Hand-over after the visit to the data-centre supplier

They want a ready-made black mains extension cord, C14 plug to C13 connector, to feed rack servers from power strips and to lengthen other cords. They expect to take 500,000 a year. It is a cheap product, so cost decides wherever safety doesn't.

**Electrical**
- 10 A continuous at 250 V: line, neutral and earth.
- Mating pins may reach 70 °C. Dry rooms only.
- Earth makes first and breaks last. If the cord is torn out of an end, earth parts last.
- At least 3 mm between poles through air or along a surface, and no live metal within a finger's reach.

**Faces, to IEC 60320**
- C13 nose: 23 × 15.8 mm, at least 18 mm long, two corners bevelled at 45°.
- C14 recess: 24.25 × 16.3 mm, 17 mm deep. Outside, at most 28.5 × 20.5 mm, to enter the strip's outlets.
- Pins: 2 × 4 mm. Line and neutral are 14 mm apart and 12 mm long; earth is midway, 4 mm toward the bevels, and 15 mm long.

**Handling**
- One hand pulls either end straight out, with no tool or release, at 10 to 50 N.
- The cord takes a 60 N pull without loading the electrical joints, and hard sideways bending where it leaves each end.
- Users must not be able to open or rewire it.

**Size**
- It bridges at least 0.8 m.
- The rack's cable combs take cords up to 7.5 mm across.
- Each end is at most 80 mm long, including whatever protects the cord from kinking.
- At most 100 g complete, because it hangs from its couplings.

**The maker**
A moulder of cord sets. It cannot make cable and buys it finished on reels. Hands at the wiring benches are the bottleneck, so every loose piece an operator must place counts against us.

**Design reasoning**

### What the brief loads

Three loads size the ends. The couplings must hold by themselves at 10 N yet release by 50 N. A 60 N pull on the cord must bypass the wire joints. At worst one pin takes the whole 50 N.

The current is easier. Two cores of 0.9 m and 0.82 mm² have 0.0175 × 1.8 / 0.82 = 0.038 Ω, so they lose about 4 W at 10 A.

### A cord that fits the combs

I choose a bought SVT cord, 3 × 18 AWG, with a 6.4 mm PVC jacket. A heavier jacketed cord of about 8 mm would not enter the 7.5 mm combs. The cord is cut for 0.9 m from face to face.

### Closing the ends

One option is a rigid two-part shell with a cord clamp and a bend sleeve. It fits, but gives the operator at least four more pieces at each end. The other is to mould flexible PVC over the wired terminals. One shot then makes the insulation, grip, cord anchorage and bend relief, and nothing can be opened. I take the second.

Straight bodies 70 mm long, at the full collar and shroud sections, would weigh about 37 and 42 g. With 45 g of cord that is over 120 g. So both ends narrow to a waist 17.2 mm wide, then flare to a 21.6 × 18.8 mm flange that the fingers pull against. Four cross ribs above and four below add grip.

### Keeping melt off the springs

PVC cannot be moulded straight on to the female contacts: their leaves need free room to move outward. They therefore lie in a housing with three chambers, of glass-filled flame-retardant PBT, which stays stiff under hot melt and beside 70 °C pins.

An open-backed housing would let melt run into the contacts' play. A polyamide cap closes it. The cap is a comb with slots open to one side, so it is laid on the necks of contacts already crimped to their cores. Its plugs enter the chambers by 2.4 mm, and two latches click over lips on the housing.

Three steel blades in the mould shut the front slots, pass between the leaves and end in 2 mm deep pockets in the plugs. They carry the insert at both ends. The melt enters at the flange, behind the cap, and presses cap and housing toward the blades' seats.

### Holding by friction alone

Each contact is one piece of 0.5 mm tinned phosphor bronze: two leaves on a closed box, then a neck and a crimp barrel. An open channel would need less forming, but its sides could splay under the leaves' load. A dovetail seam locks the box.

The leaves stand 1.4 mm apart at the nip, so a 2 mm pin spreads each by 0.3 mm. A rigidly clamped leaf would give about 43 N/mm. The box yields too, so I estimate 21 N/mm, or about 6 N a leaf. Six leaves at a friction of 0.45 hold 6 × 6 × 0.45 = 16 N; at 0.3 they hold 11 N.

Bending stress at the root is 6.2 N × 6.7 mm / (3.8 × 0.5² / 6 mm³) = about 260 MPa, under half the 550 MPa or so at which hard bronze strip yields. The root fillets are strained more, as told at the end.

### Pins that cannot push back

The pins are brass, nickel plated. Cold heading suits them: 3.2 mm wire has a section of 8.0 mm², the same as a 2 × 4 mm pin, so the blank needs little more than reshaping. Turning would cut away most of a bar large enough for the collar.

Pins pressed into a finished plate could work loose the way they came in. Instead, the polyamide carrier is moulded round a 4.8 mm collar on each pin, with 1 mm of plastic before and behind it. A 50 N pull on one pin bears on 18.1 − 8 = 10 mm² of collar, or 5 MPa. This also gives the operator one insert to wire rather than four pieces.

The tubular lugs stay open above and below for the crimp dies. Fences 1.8 mm thick on carrier and cap stand between neighbouring crimps, against stray strands.

### Cord pull, bending and tearing out

The jacket is buried for 30 mm in the connector and 26.5 mm in the plug, where hot PVC fuses to it. At the shorter one, 60 N / (π × 6.4 × 26.5 mm²) = 0.11 MPa of shear.

A separate bend sleeve would be one more piece. The body's own tail does that job, with four pairs of staggered notches that let it bend progressively. A 1.1 mm sleeve of PVC remains under them. The notches open along the mould's pull, so they need no slides.

Inside each body the earth core lies in a bow about 4 mm high, which gives it some 2 mm more slack than the other two. A bow half as high would give under 1 mm, and earth would be taut before they part. In the plug, line and neutral have 17.5 mm of free core: they pull taut once the cord has moved 0.4 mm and, if they part when stretched by 10 %, do so at 2.2 mm, while earth pulls taut only at 2.4 mm. In the connector these figures are 0.5, 2.3 and 2.7 mm. The plug sets the limit, as only about 1 mm of PVC covers the bow there.

### What each process asks

- **PVC bodies:** insert moulded, parted at mid height, with 1° of draft on the flanks. A side core forms the slots or the recess.
- **Housing, cap and carrier:** injection moulded along the pin axis. A window under each cap hook lets the tool form it without a slide.
- **Contacts:** a progressive die, so one thickness throughout.
- **Pins:** cold-headed; their tips are then ground.

### Order of assembly

1. Cut and strip the cord, leaving the earth core longer than the other two by 0.6 mm at the connector and 1 mm at the plug.
2. Crimp three contacts to the cores, lay the cap on their necks and push the housing on from the front until it clicks.
3. Mould the carrier round its three pins beforehand, then crimp the other core ends into the lugs.
4. Mould both bodies.
5. Test continuity, polarity and voltage withstand.

### Check against the brief

- **10 A, 250 V, pins to 70 °C:** to be tested in a heating run.
- **Earth first and last:** met; its pin leads by 3 mm.
- **Earth parts last when torn out:** to be tested; by the figures above, earth pulls taut 0.2 mm after line and neutral have parted at the plug, where it is closest. But soft copper can stretch by 20 %, not 10 %; they would then part only at about 4 mm, with earth already taut. The stretch of crimped cores must be measured and the earth's slack sized to it; more slack may need a higher grip on the plug, where little PVC covers the bow. The PVC round the cores may hold back some of that slack, so the cord can't be released until earth has parted last in tearing samples of both ends.
- **3 mm between poles:** met. The nearest path, between contact necks along the cap joint, is about 3.5 mm. Between contact boxes there is 2.5 mm of solid plastic, which the withstand test must prove.
- **Finger safety:** met. The female contacts start 5.3 mm behind the face, past a 2.5 × 4.5 mm throat. With these two ends mated, the nose is 10 mm inside the shroud before a power pin touches.
- **Faces:** met, except that the shroud has no room for tolerance. The nose is 23 × 15.8 mm and 19 mm long. The recess is 24.25 × 16.3 mm at half depth and 17 mm deep, and the shroud is 28.5 × 20.5 mm outside, which is its upper limit; it must be drawn smaller by the moulding tolerance. Pins are as specified.
- **10 to 50 N by hand, no release:** to be tested; estimated 11 to 16 N for the connector, while the outlet's own contacts hold the plug. Oiled pins would hold with less than 10 N, the price of having no latch. The buyer must say whether they too need 10 N; that would take a stronger contact, as these leaves are strained almost to their limit.
- **60 N cord pull and sideways bending:** to be tested.
- **Cannot be opened:** met; each body is one piece of PVC moulded round the joints, without screws.
- **Reach 0.8 m:** met, at 0.9 m face to face, or over 0.85 m once both ends are plugged in.
- **Cord up to 7.5 mm:** met, 6.4 mm.
- **Ends up to 80 mm:** met, about 70 mm each.
- **100 g:** met, about 90 g.
- **500,000 a year, few loose pieces:** not shown. Operators place six pieces on each cord (three contacts, cap, housing and pin insert); bench time and the number of moulds have yet to be worked out.
- **Low cost:** not costed.

Two more points stay open. Strain in the leaves' root fillets is estimated at 0.45 %, close to the 0.5 % up to which the strip springs back. A gap about 0.07 mm tighter would use up the difference, so the leaf's shape and the tolerances of gap and pin must be settled before release. And the housing cradles each contact's lower half without clearance to keep melt out, so a contact at the top of its tolerance makes the housing stiff to push on; the tolerances of seat and contact must be matched to prevent that.

design.py (build123d, millimetres) builds the pieces and their assembly, and ends with product, the parts list, where each made piece names the folder of its shop programs. Its other words: joins: how the copies of a body hold; order: each copy with the way it comes from, and how far; set: formed after fitting; yearly: how many are made in a year; spec: the ratings, loads, sizes and flows of such a product; tools: tool points with their payload.

FILE: design.py
"""C14 to C13 power extension cord, 10 A 250 V, 0.9 m.

Each end is drawn with its mating face at y = 0, the cord toward +y and the earth pole up.
"""
from functools import cache
from math import atan2, cos, pi, radians, sin, sqrt, tan, tau

from build123d import *


# IEC 60320 faces: C13 nose, C14 recess (at half its depth) and pins
POLE_PITCH, EARTH_OFFSET = 14, 4
PIN_T, PIN_W, PIN_L, EARTH_LEAD = 2, 4, 12, 3
NOSE_W, NOSE_H, NOSE_L, NOSE_BEVEL, NOSE_R = 23, 15.8, 19, 5.2, 3.5
RECESS_W, RECESS_H, RECESS_L, RECESS_BEVEL, RECESS_R, KEY_R = 24.25, 16.3, 17, 5.3, 3, 1.2
POLES = [(-POLE_PITCH / 2, -EARTH_OFFSET / 2), (POLE_PITCH / 2, -EARTH_OFFSET / 2), (0, EARTH_OFFSET / 2)]
SEATS = [Pos(x, 0, z) for x, z in POLES]

DRAFT, CORE_DRAFT, EDGE_R, PARTING_R = 1, 0.55, 0.6, 15
SKIN = 1.5  # PVC in front of housing and carrier
SLOT_W, SLOT_H, SLOT_LEAD = 3, 5.2, 0.3
PANEL_W, PANEL_Y, PANEL_DEPTH = 14, 5, 0.3
SEAM_W, SEAM_H = 0.3, 0.05  # the parting seam on each flank of the nose, within its width
SHROUD_W, SHROUD_H, SHROUD_L, SHROUD_BEVEL, SHROUD_R, SHROUD_BEVEL_R = 28.5, 20.5, 19.5, 6.4, 4.8, 3
# Grip rows from the collar's end to the waist: y, width, height, corner radius
C13_GRIP = [(21, 24.6, 17, 4), (25, 22.6, 16.6, 3.8), (29, 20.2, 16.2, 3.5), (33, 17.8, 15.8, 3.2), (35.5, 17.2, 15.6, 3.2)]
C14_GRIP = [(25, 25.4, 16, 5.5), (29, 24.2, 15.8, 4.6), (33, 21.2, 15.6, 3.8), (36.5, 18.2, 15.4, 3.4), (39, 17.2, 15.2, 3.2)]
FLANGE, FLANGE_T, FLARE_L = (21.6, 18.8, 4), 1.8, 5  # the flange's width, height and corner radius first
FLARE = [(0, 0), (0.25, 0.06), (0.48, 0.24), (0.68, 0.56), (0.84, 0.87), (1, 1)]  # share of its length, share of its rise
RIBS, RIB_PITCH, RIB_W, RIB_H, RIB_L, RIB_STEP, RIB_AHEAD, RIB_DRAFT = 4, 3, 1.8, 0.9, 12.6, 0.8, 10, 4
TAIL_D, TAIL_END_D, TAIL_END, TAIL_R = 15, 13.6, 70, 0.8
NOTCHES, NOTCH_PITCH = 4, 5
# The notches' width, how far the first lies behind the flange, and how far each passes the middle and stops short of the parting
C13_NOTCH, C14_NOTCH = (3, 6.5, 0.7, 0.4), (2.4, 4.5, 1.5, 1.6)
SLEEVE_T = 1.1  # PVC under the notches

# Cord, SVT 3 x 18 AWG
JACKET_D = 6.4
JACKET_BORE, CORE_D, LAY_R = 4.5, 2, 1.2
WIRE_D, CRIMP_D = 1.02, 0.95  # a crimp takes 13% off the copper's section
JACKET_BEHIND = 4.5  # from the waist
EARTH_BOW = 11  # slack that makes the earth core the last to pull taut

# Socket contact, about the axis of its pin
STRIP_T, BEND_R, BOX_W, BOX_H, BOX_Y, BOX_L = 0.5, 1, 4.4, 6.8, 13.8, 3.4
LEAF_W, LEAF_TIP_W, LEAF_R, LEAF_ROOT, LEAF_L, MOUTH_L = 3.8, 3.4, 0.5, 0.8, 6.6, 1.1
LEAF_ANGLE, MOUTH_ANGLE = 9, 21  # a pin spreads each leaf by 0.3, against 6 N
NECK_L, NECK_H, TAPER_L = 4.2, 2.6, 1.2
BARREL_L, BARREL_W, BARREL_H, BARREL_R, WING_H = 3.2, 2.8, 2, 0.8, 3.1
OUTER_R, WEB_Z = BEND_R + STRIP_T, -BOX_H / 2
NECK_Y = BOX_Y + BOX_L
BARREL_Y = NECK_Y + NECK_L + TAPER_L
BARREL_END = BARREL_Y + BARREL_L
WIRE_Z = WEB_Z + BARREL_H / 2

# Contact housing and cap
HOUSING_END, WALL, BRIDGE_T, BRIDGE_R, LEAD_IN, SEAT_PLAY = 19.6, 1.2, 3, 0.4, 0.3, 0.1
CHAMBER_H, CHAMBER_R, THROAT_W, THROAT_H, FUNNEL_L, THROAT_L, END_PLAY = 4.8, 0.6, 2.5, 4.5, 0.8, 1.2, 0.2
CAP_W, CAP_H, CAP_BEVEL, CAP_T, POCKET_L, POCKET_PLAY = 21, 12, 3.7, 1.4, 2, 0.1
LIP_W, LIP_H, LIP_L, LATCH_W, LATCH_T, LATCH_L, LATCH_PLAY, HOOK_RAMP = 3.2, 0.7, 6.5, 2.4, 1, 8.3, 0.15, 1.2
CHAMBER_Y = SKIN + FUNNEL_L + THROAT_L
LIP_Z = BOX_H / 2 + WALL + LIP_H

# Pins and carrier
TIP_L, TIP_BEVEL = 1.2, 0.5
COLLAR_D, COLLAR_T, LUG_D, LUG_BORE, LUG_L, BORE_L, CRIMP_L = 4.8, 1, 2.6, 1.4, 6, 4, 3
CARRIER_W, CARRIER_H, CARRIER_BEVEL, CARRIER_R, CARRIER_T = 21, 12.6, 4.5, 2.5, 3
FENCE_T, FENCE_W, FENCE_L = 1.8, 9, 9  # on the cap too
CRIMP_AF = sqrt(pi * (LUG_D**2 - LUG_BORE**2 + CRIMP_D**2) / sqrt(12))  # the hexagon holds the lug's brass and the squeezed copper
CARRIER_Y = RECESS_L + SKIN
COLLAR_Y = CARRIER_Y + (CARRIER_T - COLLAR_T) / 2
LUG_Y = CARRIER_Y + CARRIER_T
LUG_END = LUG_Y + LUG_L

# The cores at each end: height in the seat, y of the bare tip, of the insulation, of the first bend and of the jacket
C13_LEAD = (WIRE_Z, BARREL_Y, BARREL_END, BARREL_END + 0.5, C13_GRIP[-1][0] + JACKET_BEHIND)
C14_LEAD = (0, LUG_END - BORE_L, LUG_END, LUG_END + 0.5, C14_GRIP[-1][0] + JACKET_BEHIND)

C13_AT = Pos(-42.6, 27.7, 10.3) * Rot(Z=-41) * Rot(X=-0.7) * Rot(Y=183.5)
C14_AT = Pos(0, 0, 12.7) * Rot(Z=-31) * Rot(X=-2) * Rot(Y=-12)
ROUTE = [(19, 95.5, 7.7), (32, 115, 8.2), (36, 140, 10), (24, 172, 13), (-5, 186, 14), (-42, 188, 8), (-85, 170, 4.5),
         (-125, 135, 3.5), (-165, 124, 3.3), (-188, 155, 3.3), (-165, 188, 3.3), (-120, 198, 3.5),
         (-75, 208, 4.5), (-25, 216, 8), (22, 205, 9), (49, 168, 9), (54, 120, 9), (48, 90, 9)]


def across(y):
    """The plane across an end at y; its normal points to the mating face."""
    return Plane.XZ.offset(-y)


def outline(w, h, r, bevel=0, bevel_r=KEY_R):
    """Section with flanks drafted from the parting at mid height, and two keying bevels if asked for."""
    x, lean = w / 2, tan(radians(DRAFT))
    top = [(x - (h / 2 - bevel) * lean, h / 2 - bevel), (x - bevel, h / 2)] if bevel else [(x - h / 2 * lean, h / 2)]
    half = [(x - h / 2 * lean, -h / 2), (x, 0), *top]
    with BuildSketch() as section:
        Polygon(*half, *[(-u, v) for u, v in reversed(half)], align=None)
        fillet([v for v in section.vertices() if v.Y > 1], bevel_r if bevel else r)
        fillet([v for v in section.vertices() if v.Y < 0.01 - h / 2], r)
        fillet([v for v in section.vertices() if abs(v.Y) < 0.01], PARTING_R)
    return section.face()


def span(y0, y1):
    """The room from y0 to y1, its two ends drafted from the parting."""
    with BuildPart() as room:
        extrude(Plane.YZ * Pos((y0 + y1) / 2, 0) * outline(y1 - y0, SHROUD_W, 0.5), amount=SHROUD_W, both=True)
    return room.part


def band(section, y0, y1, r):
    """A length of one section, its ends drafted and their edges rounded."""
    with BuildPart() as part:
        extrude(across(y0 - 1) * section, amount=y1 - y0 + 2, dir=(0, 1, 0))
        add(span(y0, y1), mode=Mode.INTERSECT)
        fillet(edges().filter_by(Axis.X).group_by(Axis.Z)[0], r)  # runs on round both rims
    return part.part


def rib(length):
    with BuildPart() as part:
        with BuildSketch(Plane.XY.offset(-RIB_H)):
            Rectangle(length, RIB_W)
        extrude(amount=2 * RIB_H, taper=RIB_DRAFT)
        fillet(part.edges().group_by(Axis.Z)[-1], EDGE_R)
    return part.part


def tail(start, width, first, past, web):
    """Strain relief; each pair of notches lies in the two quadrants that the pair before left whole."""
    with BuildPart() as part:
        with BuildSketch():
            with Locations((0, start - 1)):
                Polygon((0, 0), (TAIL_D / 2, 0), (TAIL_END_D / 2, TAIL_END - start + 0.6), (0, TAIL_END - start + 1.4), align=None)
        revolve(axis=Axis.Y)
        fillet(edges().filter_by(GeomType.CIRCLE).sort_by(Axis.Y)[-1], TAIL_R)
        for n in range(NOTCHES):
            for roll in (0, 180):
                with BuildSketch(Plane(Rot(Y=roll)).offset(TAIL_D / 2)):
                    with Locations(((-1) ** n * (TAIL_D / 2 - past), start + first + n * NOTCH_PITCH)):
                        Rectangle(TAIL_D, width)
                extrude(amount=web - TAIL_D / 2, taper=DRAFT, mode=Mode.SUBTRACT)
        with BuildSketch(across(start)):
            Circle(JACKET_D / 2 + SLEEVE_T)
        extrude(amount=start + 1 - TAIL_END)
    return part.part


def grip(front, rows, notch):
    """Collar, waisted and ribbed grip, flared flange and tail."""
    (collar_end, *collar), (waist, *slim) = rows[0], rows[-1]
    flange_y = waist + FLARE_L
    flare = [(waist + FLARE_L * along, *[a + (b - a) * out for a, b in zip(slim, FLANGE)]) for along, out in FLARE]
    with BuildPart() as part:
        add(band(outline(*collar), front, waist, EDGE_R / 2).split(across(collar_end)))
        for stretch in (rows, flare):
            loft([across(y) * outline(*sizes) for y, *sizes in stretch])
        add(band(outline(*FLANGE), waist, flange_y + FLANGE_T, EDGE_R).split(across(flange_y), Keep.BOTTOM))
        for n in range(RIBS):
            place = Pos(0, waist - RIB_AHEAD + n * RIB_PITCH, (rows[1][2] + (slim[1] - rows[1][2]) * n / (RIBS - 1)) / 2)
            with Locations(place, Rot(Y=180) * place):
                add(rib(RIB_L - n * RIB_STEP))
        add(tail(flange_y + FLANGE_T, *notch))
    return part.part


def lay_point(pole, y):
    """Where a pole's core lies in the jacket."""
    angle = radians((210, 330, 90)[pole])
    return Vector(LAY_R * cos(angle), y, LAY_R * sin(angle))


def lead_path(lead, pole):
    """A core's way from the end of its insulation into the jacket."""
    z, _, stripped, bend, jacket = lead
    a, b = [(SEATS[pole] * Pos(0, y, z)).position for y in (stripped, bend)]
    c, pull = lay_point(pole, jacket), Vector(0, (jacket - bend) / 3, 0)
    middle = (b + c) / 2 + Vector(0, 0, EARTH_BOW if pole == 2 else 0)
    return [Edge.make_line(a, b), Edge.make_bezier(b, b + pull, middle, c - pull, c)]


def bare_end(lead, pole):
    z, tip, stripped, *_ = lead
    return SEATS[pole] * Solid.make_cylinder(WIRE_D / 2, stripped - tip, Plane((0, tip, z), z_dir=(0, 1, 0)))


def strand(run, d, bore=0):
    """A round length along a run of edges."""
    with BuildPart() as part:
        with BuildSketch(Plane(run[0] @ 0, z_dir=run[0] % 0)):
            Circle(d / 2)
            if bore:
                Circle(bore / 2, mode=Mode.SUBTRACT)
        sweep(path=Wire(run))
    return part.part


def stretches(curve, count=16):
    return [curve.trim(n / count, (n + 1) / count) for n in range(count)]


@cache
def cord_axis():
    a, b = C13_AT * Pos(Y=TAIL_END), C14_AT * Pos(Y=TAIL_END)
    return Edge.make_spline([a.position, *ROUTE, b.position], [a.y_axis.direction, -b.y_axis.direction], scale=False)


def make_jacket():
    axis = cord_axis()
    first, last = (C13_AT * Pos(Y=C13_LEAD[-1])).position, (C14_AT * Pos(Y=C14_LEAD[-1])).position
    return strand([Edge.make_line(first, axis @ 0), *stretches(axis), Edge.make_line(axis @ 1, last)], JACKET_D, JACKET_BORE)


def make_core(c13_pole, c14_pole):
    """One insulated core from crimp to crimp."""
    axis, steps = cord_axis(), 100
    frames = [Plane(axis @ (n / steps), x_dir=(axis % (n / steps)).cross(Vector(0, 0, 1)), z_dir=axis % (n / steps)) for n in range(steps + 1)]
    ends = [(C13_AT, C13_LEAD, c13_pole), (C14_AT, C14_LEAD, c14_pole)]
    exits = [(at * Pos(lay_point(pole, TAIL_END))).position for at, _, pole in ends]
    start, end = [atan2(p.Y, p.X) for p in (frames[0].to_local_coords(exits[0]), frames[-1].to_local_coords(exits[1]))]
    angles = [start + (end - start) % tau * n / steps for n in range(steps + 1)]
    run = Edge.make_spline([f.from_local_coords((LAY_R * cos(a), LAY_R * sin(a))) for f, a in zip(frames, angles)], [axis % 0, axis % 1], scale=False)
    near, far = [[at * e for e in (*lead_path(lead, pole), Edge.make_line(lay_point(pole, lead[-1]), lay_point(pole, TAIL_END)))] for at, lead, pole in ends]
    with BuildPart() as core:
        add(strand([*near, *stretches(run), *far[::-1]], CORE_D))
        add([at * bare_end(lead, pole) for at, lead, pole in ends])
    return core.part


def channel(width, height, r):
    """Open U of contact strip; r is its outside radius."""
    with BuildSketch() as section:
        for inset, mode in ((0, Mode.ADD), (STRIP_T, Mode.SUBTRACT)):
            with Locations((0, WEB_Z + inset)):
                RectangleRounded(width - 2 * inset, 3 * height, r - inset, align=(Align.CENTER, Align.MIN), mode=mode)
        split(bisect_by=Plane.XZ.offset(-WEB_Z - height), keep=Keep.TOP)
    return section.face()


def box_section(grow=0):
    """The outside of a contact's box, larger by grow all round."""
    with BuildSketch() as section:
        RectangleRounded(BOX_W + 2 * grow, BOX_H + 2 * grow, OUTER_R + grow)
    return section.face()


def make_socket_contact(crimped=True):
    """Two tapered spring leaves on a closed box, then an open neck and a crimp barrel"""
    x, front = (BOX_W - STRIP_T) / 2, BOX_Y - LEAF_R
    root = Vector(x, BOX_Y - LEAF_ROOT)
    nip = root + Vector(0, -LEAF_L).rotate(Axis.Z, -LEAF_ANGLE)
    mouth = nip + Vector(0, -MOUTH_L).rotate(Axis.Z, MOUTH_ANGLE)
    side = [(SKIN, LEAF_TIP_W / 2), (nip.Y, LEAF_TIP_W / 2), (root.Y, LEAF_W / 2), (BOX_Y, LEAF_W / 2), (BOX_Y, BOX_H), (NECK_Y, BOX_H)]
    with BuildPart() as contact:
        with BuildSketch():
            with BuildLine():
                FilletPolyline((x, front), root, nip, mouth, radius=BEND_R + STRIP_T / 2)
            trace(line_width=STRIP_T)
        extrude(amount=LEAF_W / 2, both=True)
        mirror(about=Plane.YZ)
        with BuildSketch(across(front)):  # the roof's dovetail seam is swaged shut and drawn as solid
            add(box_section())
            add(box_section(-STRIP_T), mode=Mode.SUBTRACT)
        extrude(amount=front - NECK_Y)
        with BuildSketch(Plane.YZ):
            Polygon(*[(y, -z) for y, z in side], *reversed(side), align=None)
            fillet([v for v in vertices() if abs(v.X - BOX_Y) < 0.01 and abs(v.Y) < LEAF_W], LEAF_R)
        extrude(amount=BOX_W, both=True, mode=Mode.INTERSECT)
        neck = channel(BOX_W, NECK_H, OUTER_R)
        extrude(across(NECK_Y) * neck, amount=NECK_L, dir=(0, 1, 0))
        loft([across(NECK_Y + NECK_L) * neck, across(BARREL_Y) * (channel(BARREL_W, NECK_H, BARREL_R) if crimped else neck)], ruled=True)
        with BuildSketch(across(BARREL_Y)):
            if crimped:
                with Locations((0, WIRE_Z)):
                    RectangleRounded(BARREL_W, BARREL_H, BARREL_R)
                    Circle(CRIMP_D / 2, mode=Mode.SUBTRACT)
                with Locations((0, WEB_Z + BARREL_H)):
                    Rectangle(STRIP_T, STRIP_T, rotation=45, mode=Mode.SUBTRACT)  # where the wings meet
            else:
                add(channel(BOX_W, WING_H, OUTER_R))
        extrude(amount=-BARREL_L)
    return contact.part


def lips(play=0):
    """A lip on each outer chamber; run on through the cap, they are the windows that free its hooks."""
    with BuildPart() as lip:
        with BuildSketch(across(HOUSING_END + CAP_T)), Locations((0, LIP_Z)):
            Rectangle(LIP_W, 2 * LIP_H, align=(Align.CENTER, Align.MAX))
        extrude(amount=CAP_T + LIP_L + play, taper=CORE_DRAFT)
    return [seat * lip.part for seat in SEATS[:2]]


def lead_in():
    """The chamfer at a chamber's mouth."""
    with BuildPart() as part:
        extrude(across(HOUSING_END) * box_section(LEAD_IN), amount=LEAD_IN, taper=45)
    return part.part


def housing_blank():
    with BuildPart() as blank:
        with BuildSketch(across(HOUSING_END)):
            with Locations(*POLES):
                RectangleRounded(BOX_W + 2 * WALL, CHAMBER_H + 2 * WALL, CHAMBER_R + WALL)
            Rectangle(POLE_PITCH, BRIDGE_T)
        extrude(amount=HOUSING_END - SKIN, taper=CORE_DRAFT)
        with BuildSketch(across(HOUSING_END)):
            with Locations(*POLES):
                add(box_section(WALL))
            Rectangle(POLE_PITCH, BRIDGE_T)
            fillet([v for v in vertices() if abs(abs(v.Y) - BRIDGE_T / 2) < 0.01], BRIDGE_R)
        extrude(amount=HOUSING_END - BOX_Y + WALL, taper=CORE_DRAFT)
        add([lip.split(across(HOUSING_END)) for lip in lips()])
        add([seat * lead_in() for seat in SEATS], mode=Mode.SUBTRACT)
    return blank.part


def windows(*rings):
    """A window at each pole, through rings of y, width and height."""
    with BuildPart() as part:
        for x, z in POLES:
            loft([across(y) * Pos(x, z) * Face.make_rect(w, h) for y, w, h in rings], ruled=True)
    return part.part


def funnels():
    """The funnels and throats behind the C13's slots, which lead the pins to the leaves."""
    return windows((SKIN, SLOT_W, SLOT_H), (SKIN + FUNNEL_L, THROAT_W, THROAT_H), (CHAMBER_Y, THROAT_W, THROAT_H))


def seat_section():
    """The lower half cradles a contact and shuts on its neck against the melt; the upper half leaves box and plug their play."""
    with BuildSketch() as section:
        with Locations((0, SEAT_PLAY)):
            add(box_section(SEAT_PLAY))
        split(bisect_by=Plane.XZ, keep=Keep.BOTTOM)
        add(box_section())
    return section.face()


def make_contact_housing():
    """Three bridged chambers, each with a funnel, a low room for the leaves and a seat for box and plug"""
    with BuildPart() as housing:
        add(housing_blank())
        with BuildSketch(across(HOUSING_END)), Locations(*POLES):
            add(seat_section())
        extrude(amount=HOUSING_END - BOX_Y + END_PLAY, mode=Mode.SUBTRACT)
        with BuildSketch(across(BOX_Y - END_PLAY)), Locations(*POLES):
            RectangleRounded(BOX_W, CHAMBER_H, CHAMBER_R)
        extrude(amount=BOX_Y - END_PLAY - CHAMBER_Y, taper=CORE_DRAFT, mode=Mode.SUBTRACT)
        add(funnels(), mode=Mode.SUBTRACT)
    return housing.part


def fences(y):
    """A wall between each two crimps, against stray strands; the two also divide the thick PVC of the grip."""
    with BuildPart() as part:
        with BuildSketch(across(y)), GridLocations(POLE_PITCH / 2, 0, 2, 1):
            RectangleRounded(FENCE_T, FENCE_W, 0.5)
        extrude(amount=-FENCE_L, taper=DRAFT)
    return part.part


def make_housing_cap():
    """Comb that is laid on the necks of the crimped contacts; each plug's cone and its neck shut a chamber's mouth"""
    with BuildPart() as latch:
        with BuildSketch(across(HOUSING_END)), Locations((0, LIP_Z + LATCH_T)):
            Rectangle(LATCH_W, LATCH_T + LIP_H, align=(Align.CENTER, Align.MAX))
        extrude(amount=LATCH_L, taper=CORE_DRAFT)
        tip = faces().sort_by(Axis.Y)[0]
        chamfer(tip.edges().sort_by(Axis.Z)[0], LIP_H, HOOK_RAMP, reference=tip)
    back, rim = HOUSING_END + CAP_T, WEB_Z + NECK_H
    with BuildPart() as plug:
        extrude(across(NECK_Y) * box_section(), amount=HOUSING_END - NECK_Y, dir=(0, 1, 0))
        add(lead_in())
        split(bisect_by=Plane.XY.offset(rim))
        extrude(across(NECK_Y) * box_section(-STRIP_T), amount=back - NECK_Y, dir=(0, 1, 0))
        with BuildSketch(across(NECK_Y)):  # pocket for the tip of the overmould's blade
            Rectangle(PIN_T + POCKET_PLAY, PIN_W + POCKET_PLAY)
        extrude(amount=-POCKET_L, mode=Mode.SUBTRACT)
    with BuildPart() as cap:
        with BuildSketch(across(HOUSING_END)):
            add(outline(CAP_W, CAP_H, KEY_R, CAP_BEVEL))
            with Locations(*[(x, z + rim) for x, z in POLES]):
                Rectangle(BOX_W, CAP_H, align=(Align.CENTER, Align.MAX), mode=Mode.SUBTRACT)
        extrude(amount=-CAP_T)
        add([fences(back), *[seat * plug.part for seat in SEATS], *[seat * latch.part for seat in SEATS[:2]]])
        add(lips(LATCH_PLAY), mode=Mode.SUBTRACT)
    return cap.part


def make_pin(length=PIN_L, crimped=True):
    """Flat pin with a bevelled tip."""
    tip, crimp_l = RECESS_L - length, CRIMP_L if crimped else 0
    with BuildPart() as pin:
        with BuildSketch(across(COLLAR_Y)):
            Rectangle(PIN_T, PIN_W)
        extrude(amount=COLLAR_Y - tip)
        end = faces().sort_by(Axis.Y)[0]
        chamfer(end.edges(), TIP_BEVEL, TIP_L, reference=end)
        for d, y in ((COLLAR_D, COLLAR_Y + COLLAR_T), (LUG_D, LUG_END - crimp_l)):
            with BuildSketch(across(COLLAR_Y)):
                Circle(d / 2)
            extrude(amount=COLLAR_Y - y)
        with BuildSketch(across(LUG_END)):
            Circle(LUG_BORE / 2)
        extrude(amount=BORE_L, mode=Mode.SUBTRACT)
        if crimped:
            with BuildSketch(across(LUG_END)):
                RegularPolygon(CRIMP_AF / 2, 6, major_radius=False)
                Circle(CRIMP_D / 2, mode=Mode.SUBTRACT)
            extrude(amount=CRIMP_L)
    return pin.part


def pins(crimped=True):
    """Line, neutral and earth pin in their places."""
    return [seat * make_pin(length, crimped) for seat, length in zip(SEATS, (PIN_L, PIN_L, PIN_L + EARTH_LEAD))]


def carrier_blank():
    with BuildPart() as blank:
        extrude(across(CARRIER_Y) * outline(CARRIER_W, CARRIER_H, CARRIER_R, CARRIER_BEVEL), amount=CARRIER_T, dir=(0, 1, 0))
        add(fences(LUG_Y))
    return blank.part

def make_pin_carrier():
    """Plate moulded round the pins' collars; the lugs stay open above and below for the crimp dies"""
    with BuildPart() as carrier:
        add(carrier_blank())
        add(pins(), mode=Mode.SUBTRACT)
    return carrier.part


def cord_end(lead):
    """The three cores and the jacket, as they lie in a body."""
    jacket = Solid.make_cylinder(JACKET_D / 2, TAIL_END, Plane((0, lead[-1], 0), x_dir=(0, 0, -1), z_dir=(0, 1, 0)))
    return [*[strand(lead_path(lead, pole), CORE_D) for pole in range(3)], jacket]


def wired(terminals, lead):
    """Three terminals in their places, each with its bare wire."""
    return [terminal + bare_end(lead, pole) for pole, terminal in enumerate(terminals)]

def wired_contacts():
    return wired([seat * make_socket_contact() for seat in SEATS], C13_LEAD)


def slots():
    """The three mouths in the C13's face."""
    return windows((0, SLOT_W + 2 * SLOT_LEAD, SLOT_H + 2 * SLOT_LEAD), (SLOT_LEAD, SLOT_W, SLOT_H), (SKIN, SLOT_W, SLOT_H))


def recess():
    """The room in the C14's shroud."""
    wider = RECESS_L * tan(radians(CORE_DRAFT))
    with BuildPart() as part:
        with BuildSketch(across(0)):
            Rectangle(RECESS_W + wider, RECESS_H + wider)
            fillet(vertices().group_by(Axis.Y)[0], RECESS_R)
            chamfer(vertices().group_by(Axis.Y)[-1], RECESS_BEVEL)
            fillet([v for v in vertices() if v.Y > 0], KEY_R)
        extrude(amount=-RECESS_L, taper=CORE_DRAFT)
    return part.part


def connector_blank():
    with BuildPart() as body:
        with BuildSketch(across(0)):
            add(outline(NOSE_W - 2 * SEAM_H, NOSE_H, NOSE_R, NOSE_BEVEL))
            Rectangle(NOSE_W, SEAM_W)
        extrude(amount=-NOSE_L - 1)
        with BuildSketch(Plane.XY.offset(-NOSE_H / 2)), Locations((0, PANEL_Y)):
            Rectangle(PANEL_W, NOSE_L, align=(Align.CENTER, Align.MIN))
        extrude(amount=PANEL_DEPTH, mode=Mode.SUBTRACT)
        add(grip(NOSE_L, C13_GRIP, C13_NOTCH))
    return body.part


def plug_blank():
    with BuildPart() as body:
        add(band(outline(SHROUD_W, SHROUD_H, SHROUD_R, SHROUD_BEVEL, SHROUD_BEVEL_R), 0, SHROUD_L, EDGE_R))
        add(grip(RECESS_L, C14_GRIP, C14_NOTCH))
    return body.part


def make_connector_body():
    with BuildPart() as body:
        add(connector_blank())
        for room in (slots(), housing_blank(), make_housing_cap(), *wired_contacts(), *cord_end(C13_LEAD)):
            add(room, mode=Mode.SUBTRACT)
    return body.part


def make_plug_body():
    with BuildPart() as body:
        add(plug_blank())
        for room in (recess(), carrier_blank(), *wired(pins(), C14_LEAD), *cord_end(C14_LEAD)):
            add(room, mode=Mode.SUBTRACT)
    return body.solids().sort_by(SortBy.VOLUME)[-1]  # no melt passes the crimps into the lugs


if __name__ == "__main__":
    contact, pin = make_socket_contact(), make_pin()
    assembly = Compound(children=[
        C13_AT * make_connector_body(),  # Connector body-1
        C13_AT * make_contact_housing(),  # Contact housing-1
        C13_AT * make_housing_cap(),  # Housing cap-1
        *[C13_AT * seat * contact for seat in SEATS],  # Socket contact
        C14_AT * make_plug_body(),  # Plug body-1
        C14_AT * make_pin_carrier(),  # Pin carrier-1
        *[C14_AT * seat * pin for seat in SEATS[:2]],  # Power pin
        C14_AT * SEATS[2] * make_pin(PIN_L + EARTH_LEAD),  # Earth pin-1
        make_jacket(),  # Cord jacket-1
        make_core(1, 0),  # Line core-1
        make_core(0, 1),  # Neutral core-1
        make_core(2, 2),  # Earth core-1
    ])

CORD = "mains cord SVT 3 x 18 AWG (0.82 mm2) 300 V 10 A"
CORES = ["Line core-1", "Neutral core-1", "Earth core-1"]
CONTACTS = ["Socket contact-2", "Socket contact-1", "Socket contact-3"]
PINS = ["Power pin-1", "Power pin-2", "Earth pin-1"]
C13_OUT, C14_OUT = [list(-at.y_axis.direction) for at in (C13_AT, C14_AT)]

product = {
    "name": "C14 to C13 power extension cord",
    "yearly": 500000,
    "pieces": {
        "Connector body": {"folder": "connector_body", "material": "PVC", "finish": "black plastic"},
        "Contact housing": {"folder": "contact_housing", "material": "PBT-GF30 V0", "finish": "black plastic"},
        "Housing cap": {"folder": "housing_cap", "material": "PA6 V0", "finish": "black plastic"},
        "Socket contact": {"folder": "socket_contact", "material": "phosphor bronze", "finish": "tin", "set": True},
        "Plug body": {"folder": "plug_body", "material": "PVC", "finish": "black plastic"},
        "Pin carrier": {"folder": "pin_carrier", "material": "PA6 V0", "finish": "black plastic"},
        "Power pin": {"folder": "power_pin", "material": "brass C260", "finish": "nickel", "set": True},
        "Earth pin": {"folder": "earth_pin", "material": "brass C260", "finish": "nickel", "set": True},
        "Cord jacket": {"bought": CORD, "material": "PVC", "finish": "black plastic", "grams": 18},
        "Line core": {"bought": CORD, "material": "copper", "finish": "black plastic", "grams": 9},
        "Neutral core": {"bought": CORD, "material": "copper", "finish": "white plastic", "grams": 9},
        "Earth core": {"bought": CORD, "material": "copper", "finish": "green plastic", "grams": 9},
    },
    "joins": [
        *[[end, core, "crimp"] for ends in (CONTACTS, PINS) for end, core in zip(ends, CORES)],
        *[["Pin carrier-1", pin, "overmould"] for pin in PINS],
        ["Housing cap-1", "Contact housing-1", "snap"],
        *[["Connector body-1", insert, "overmould"] for insert in ("Contact housing-1", "Housing cap-1", *CONTACTS, *CORES, "Cord jacket-1")],
        *[["Plug body-1", insert, "overmould"] for insert in ("Pin carrier-1", *PINS, *CORES, "Cord jacket-1")],
    ],
    "order": [
        {"put": ["Cord jacket-1", *CORES]},
        {"put": CONTACTS, "from": C13_OUT, "travel": 10},
        {"put": ["Housing cap-1"], "from": list(C13_AT.z_axis.direction), "travel": 16},
        {"put": ["Contact housing-1"], "from": C13_OUT, "travel": 20},
        {"group": "plug insert", "steps": [{"put": PINS}, {"put": ["Pin carrier-1"], "from": C14_OUT, "travel": 30}]},
        {"put": ["@plug insert"], "from": C14_OUT, "travel": 10},
        {"put": ["Connector body-1"], "from": [0, 0, 1], "travel": 30},
        {"put": ["Plug body-1"], "from": [0, 0, 1], "travel": 30},
    ],
    "spec": {
        "mates": [["Connector body-1", "C13"], ["Plug body-1", "C14"]],
        # Both ends pull out like this one; there is no latch, and the leaves' friction holds with about 16 N
        "swap": {"pull": list(C13_AT.y_axis.direction), "grip": "Connector body-1", "tools": False},
        "volts": 250,
        "amps": {copy: 10 for copy in CONTACTS + PINS},  # the earth path carries current only in a fault
        "live": {copy: 250 for copy in CONTACTS[:2]},  # the power pins are live too, but only inside an outlet
        "grams": 90,
    },
}
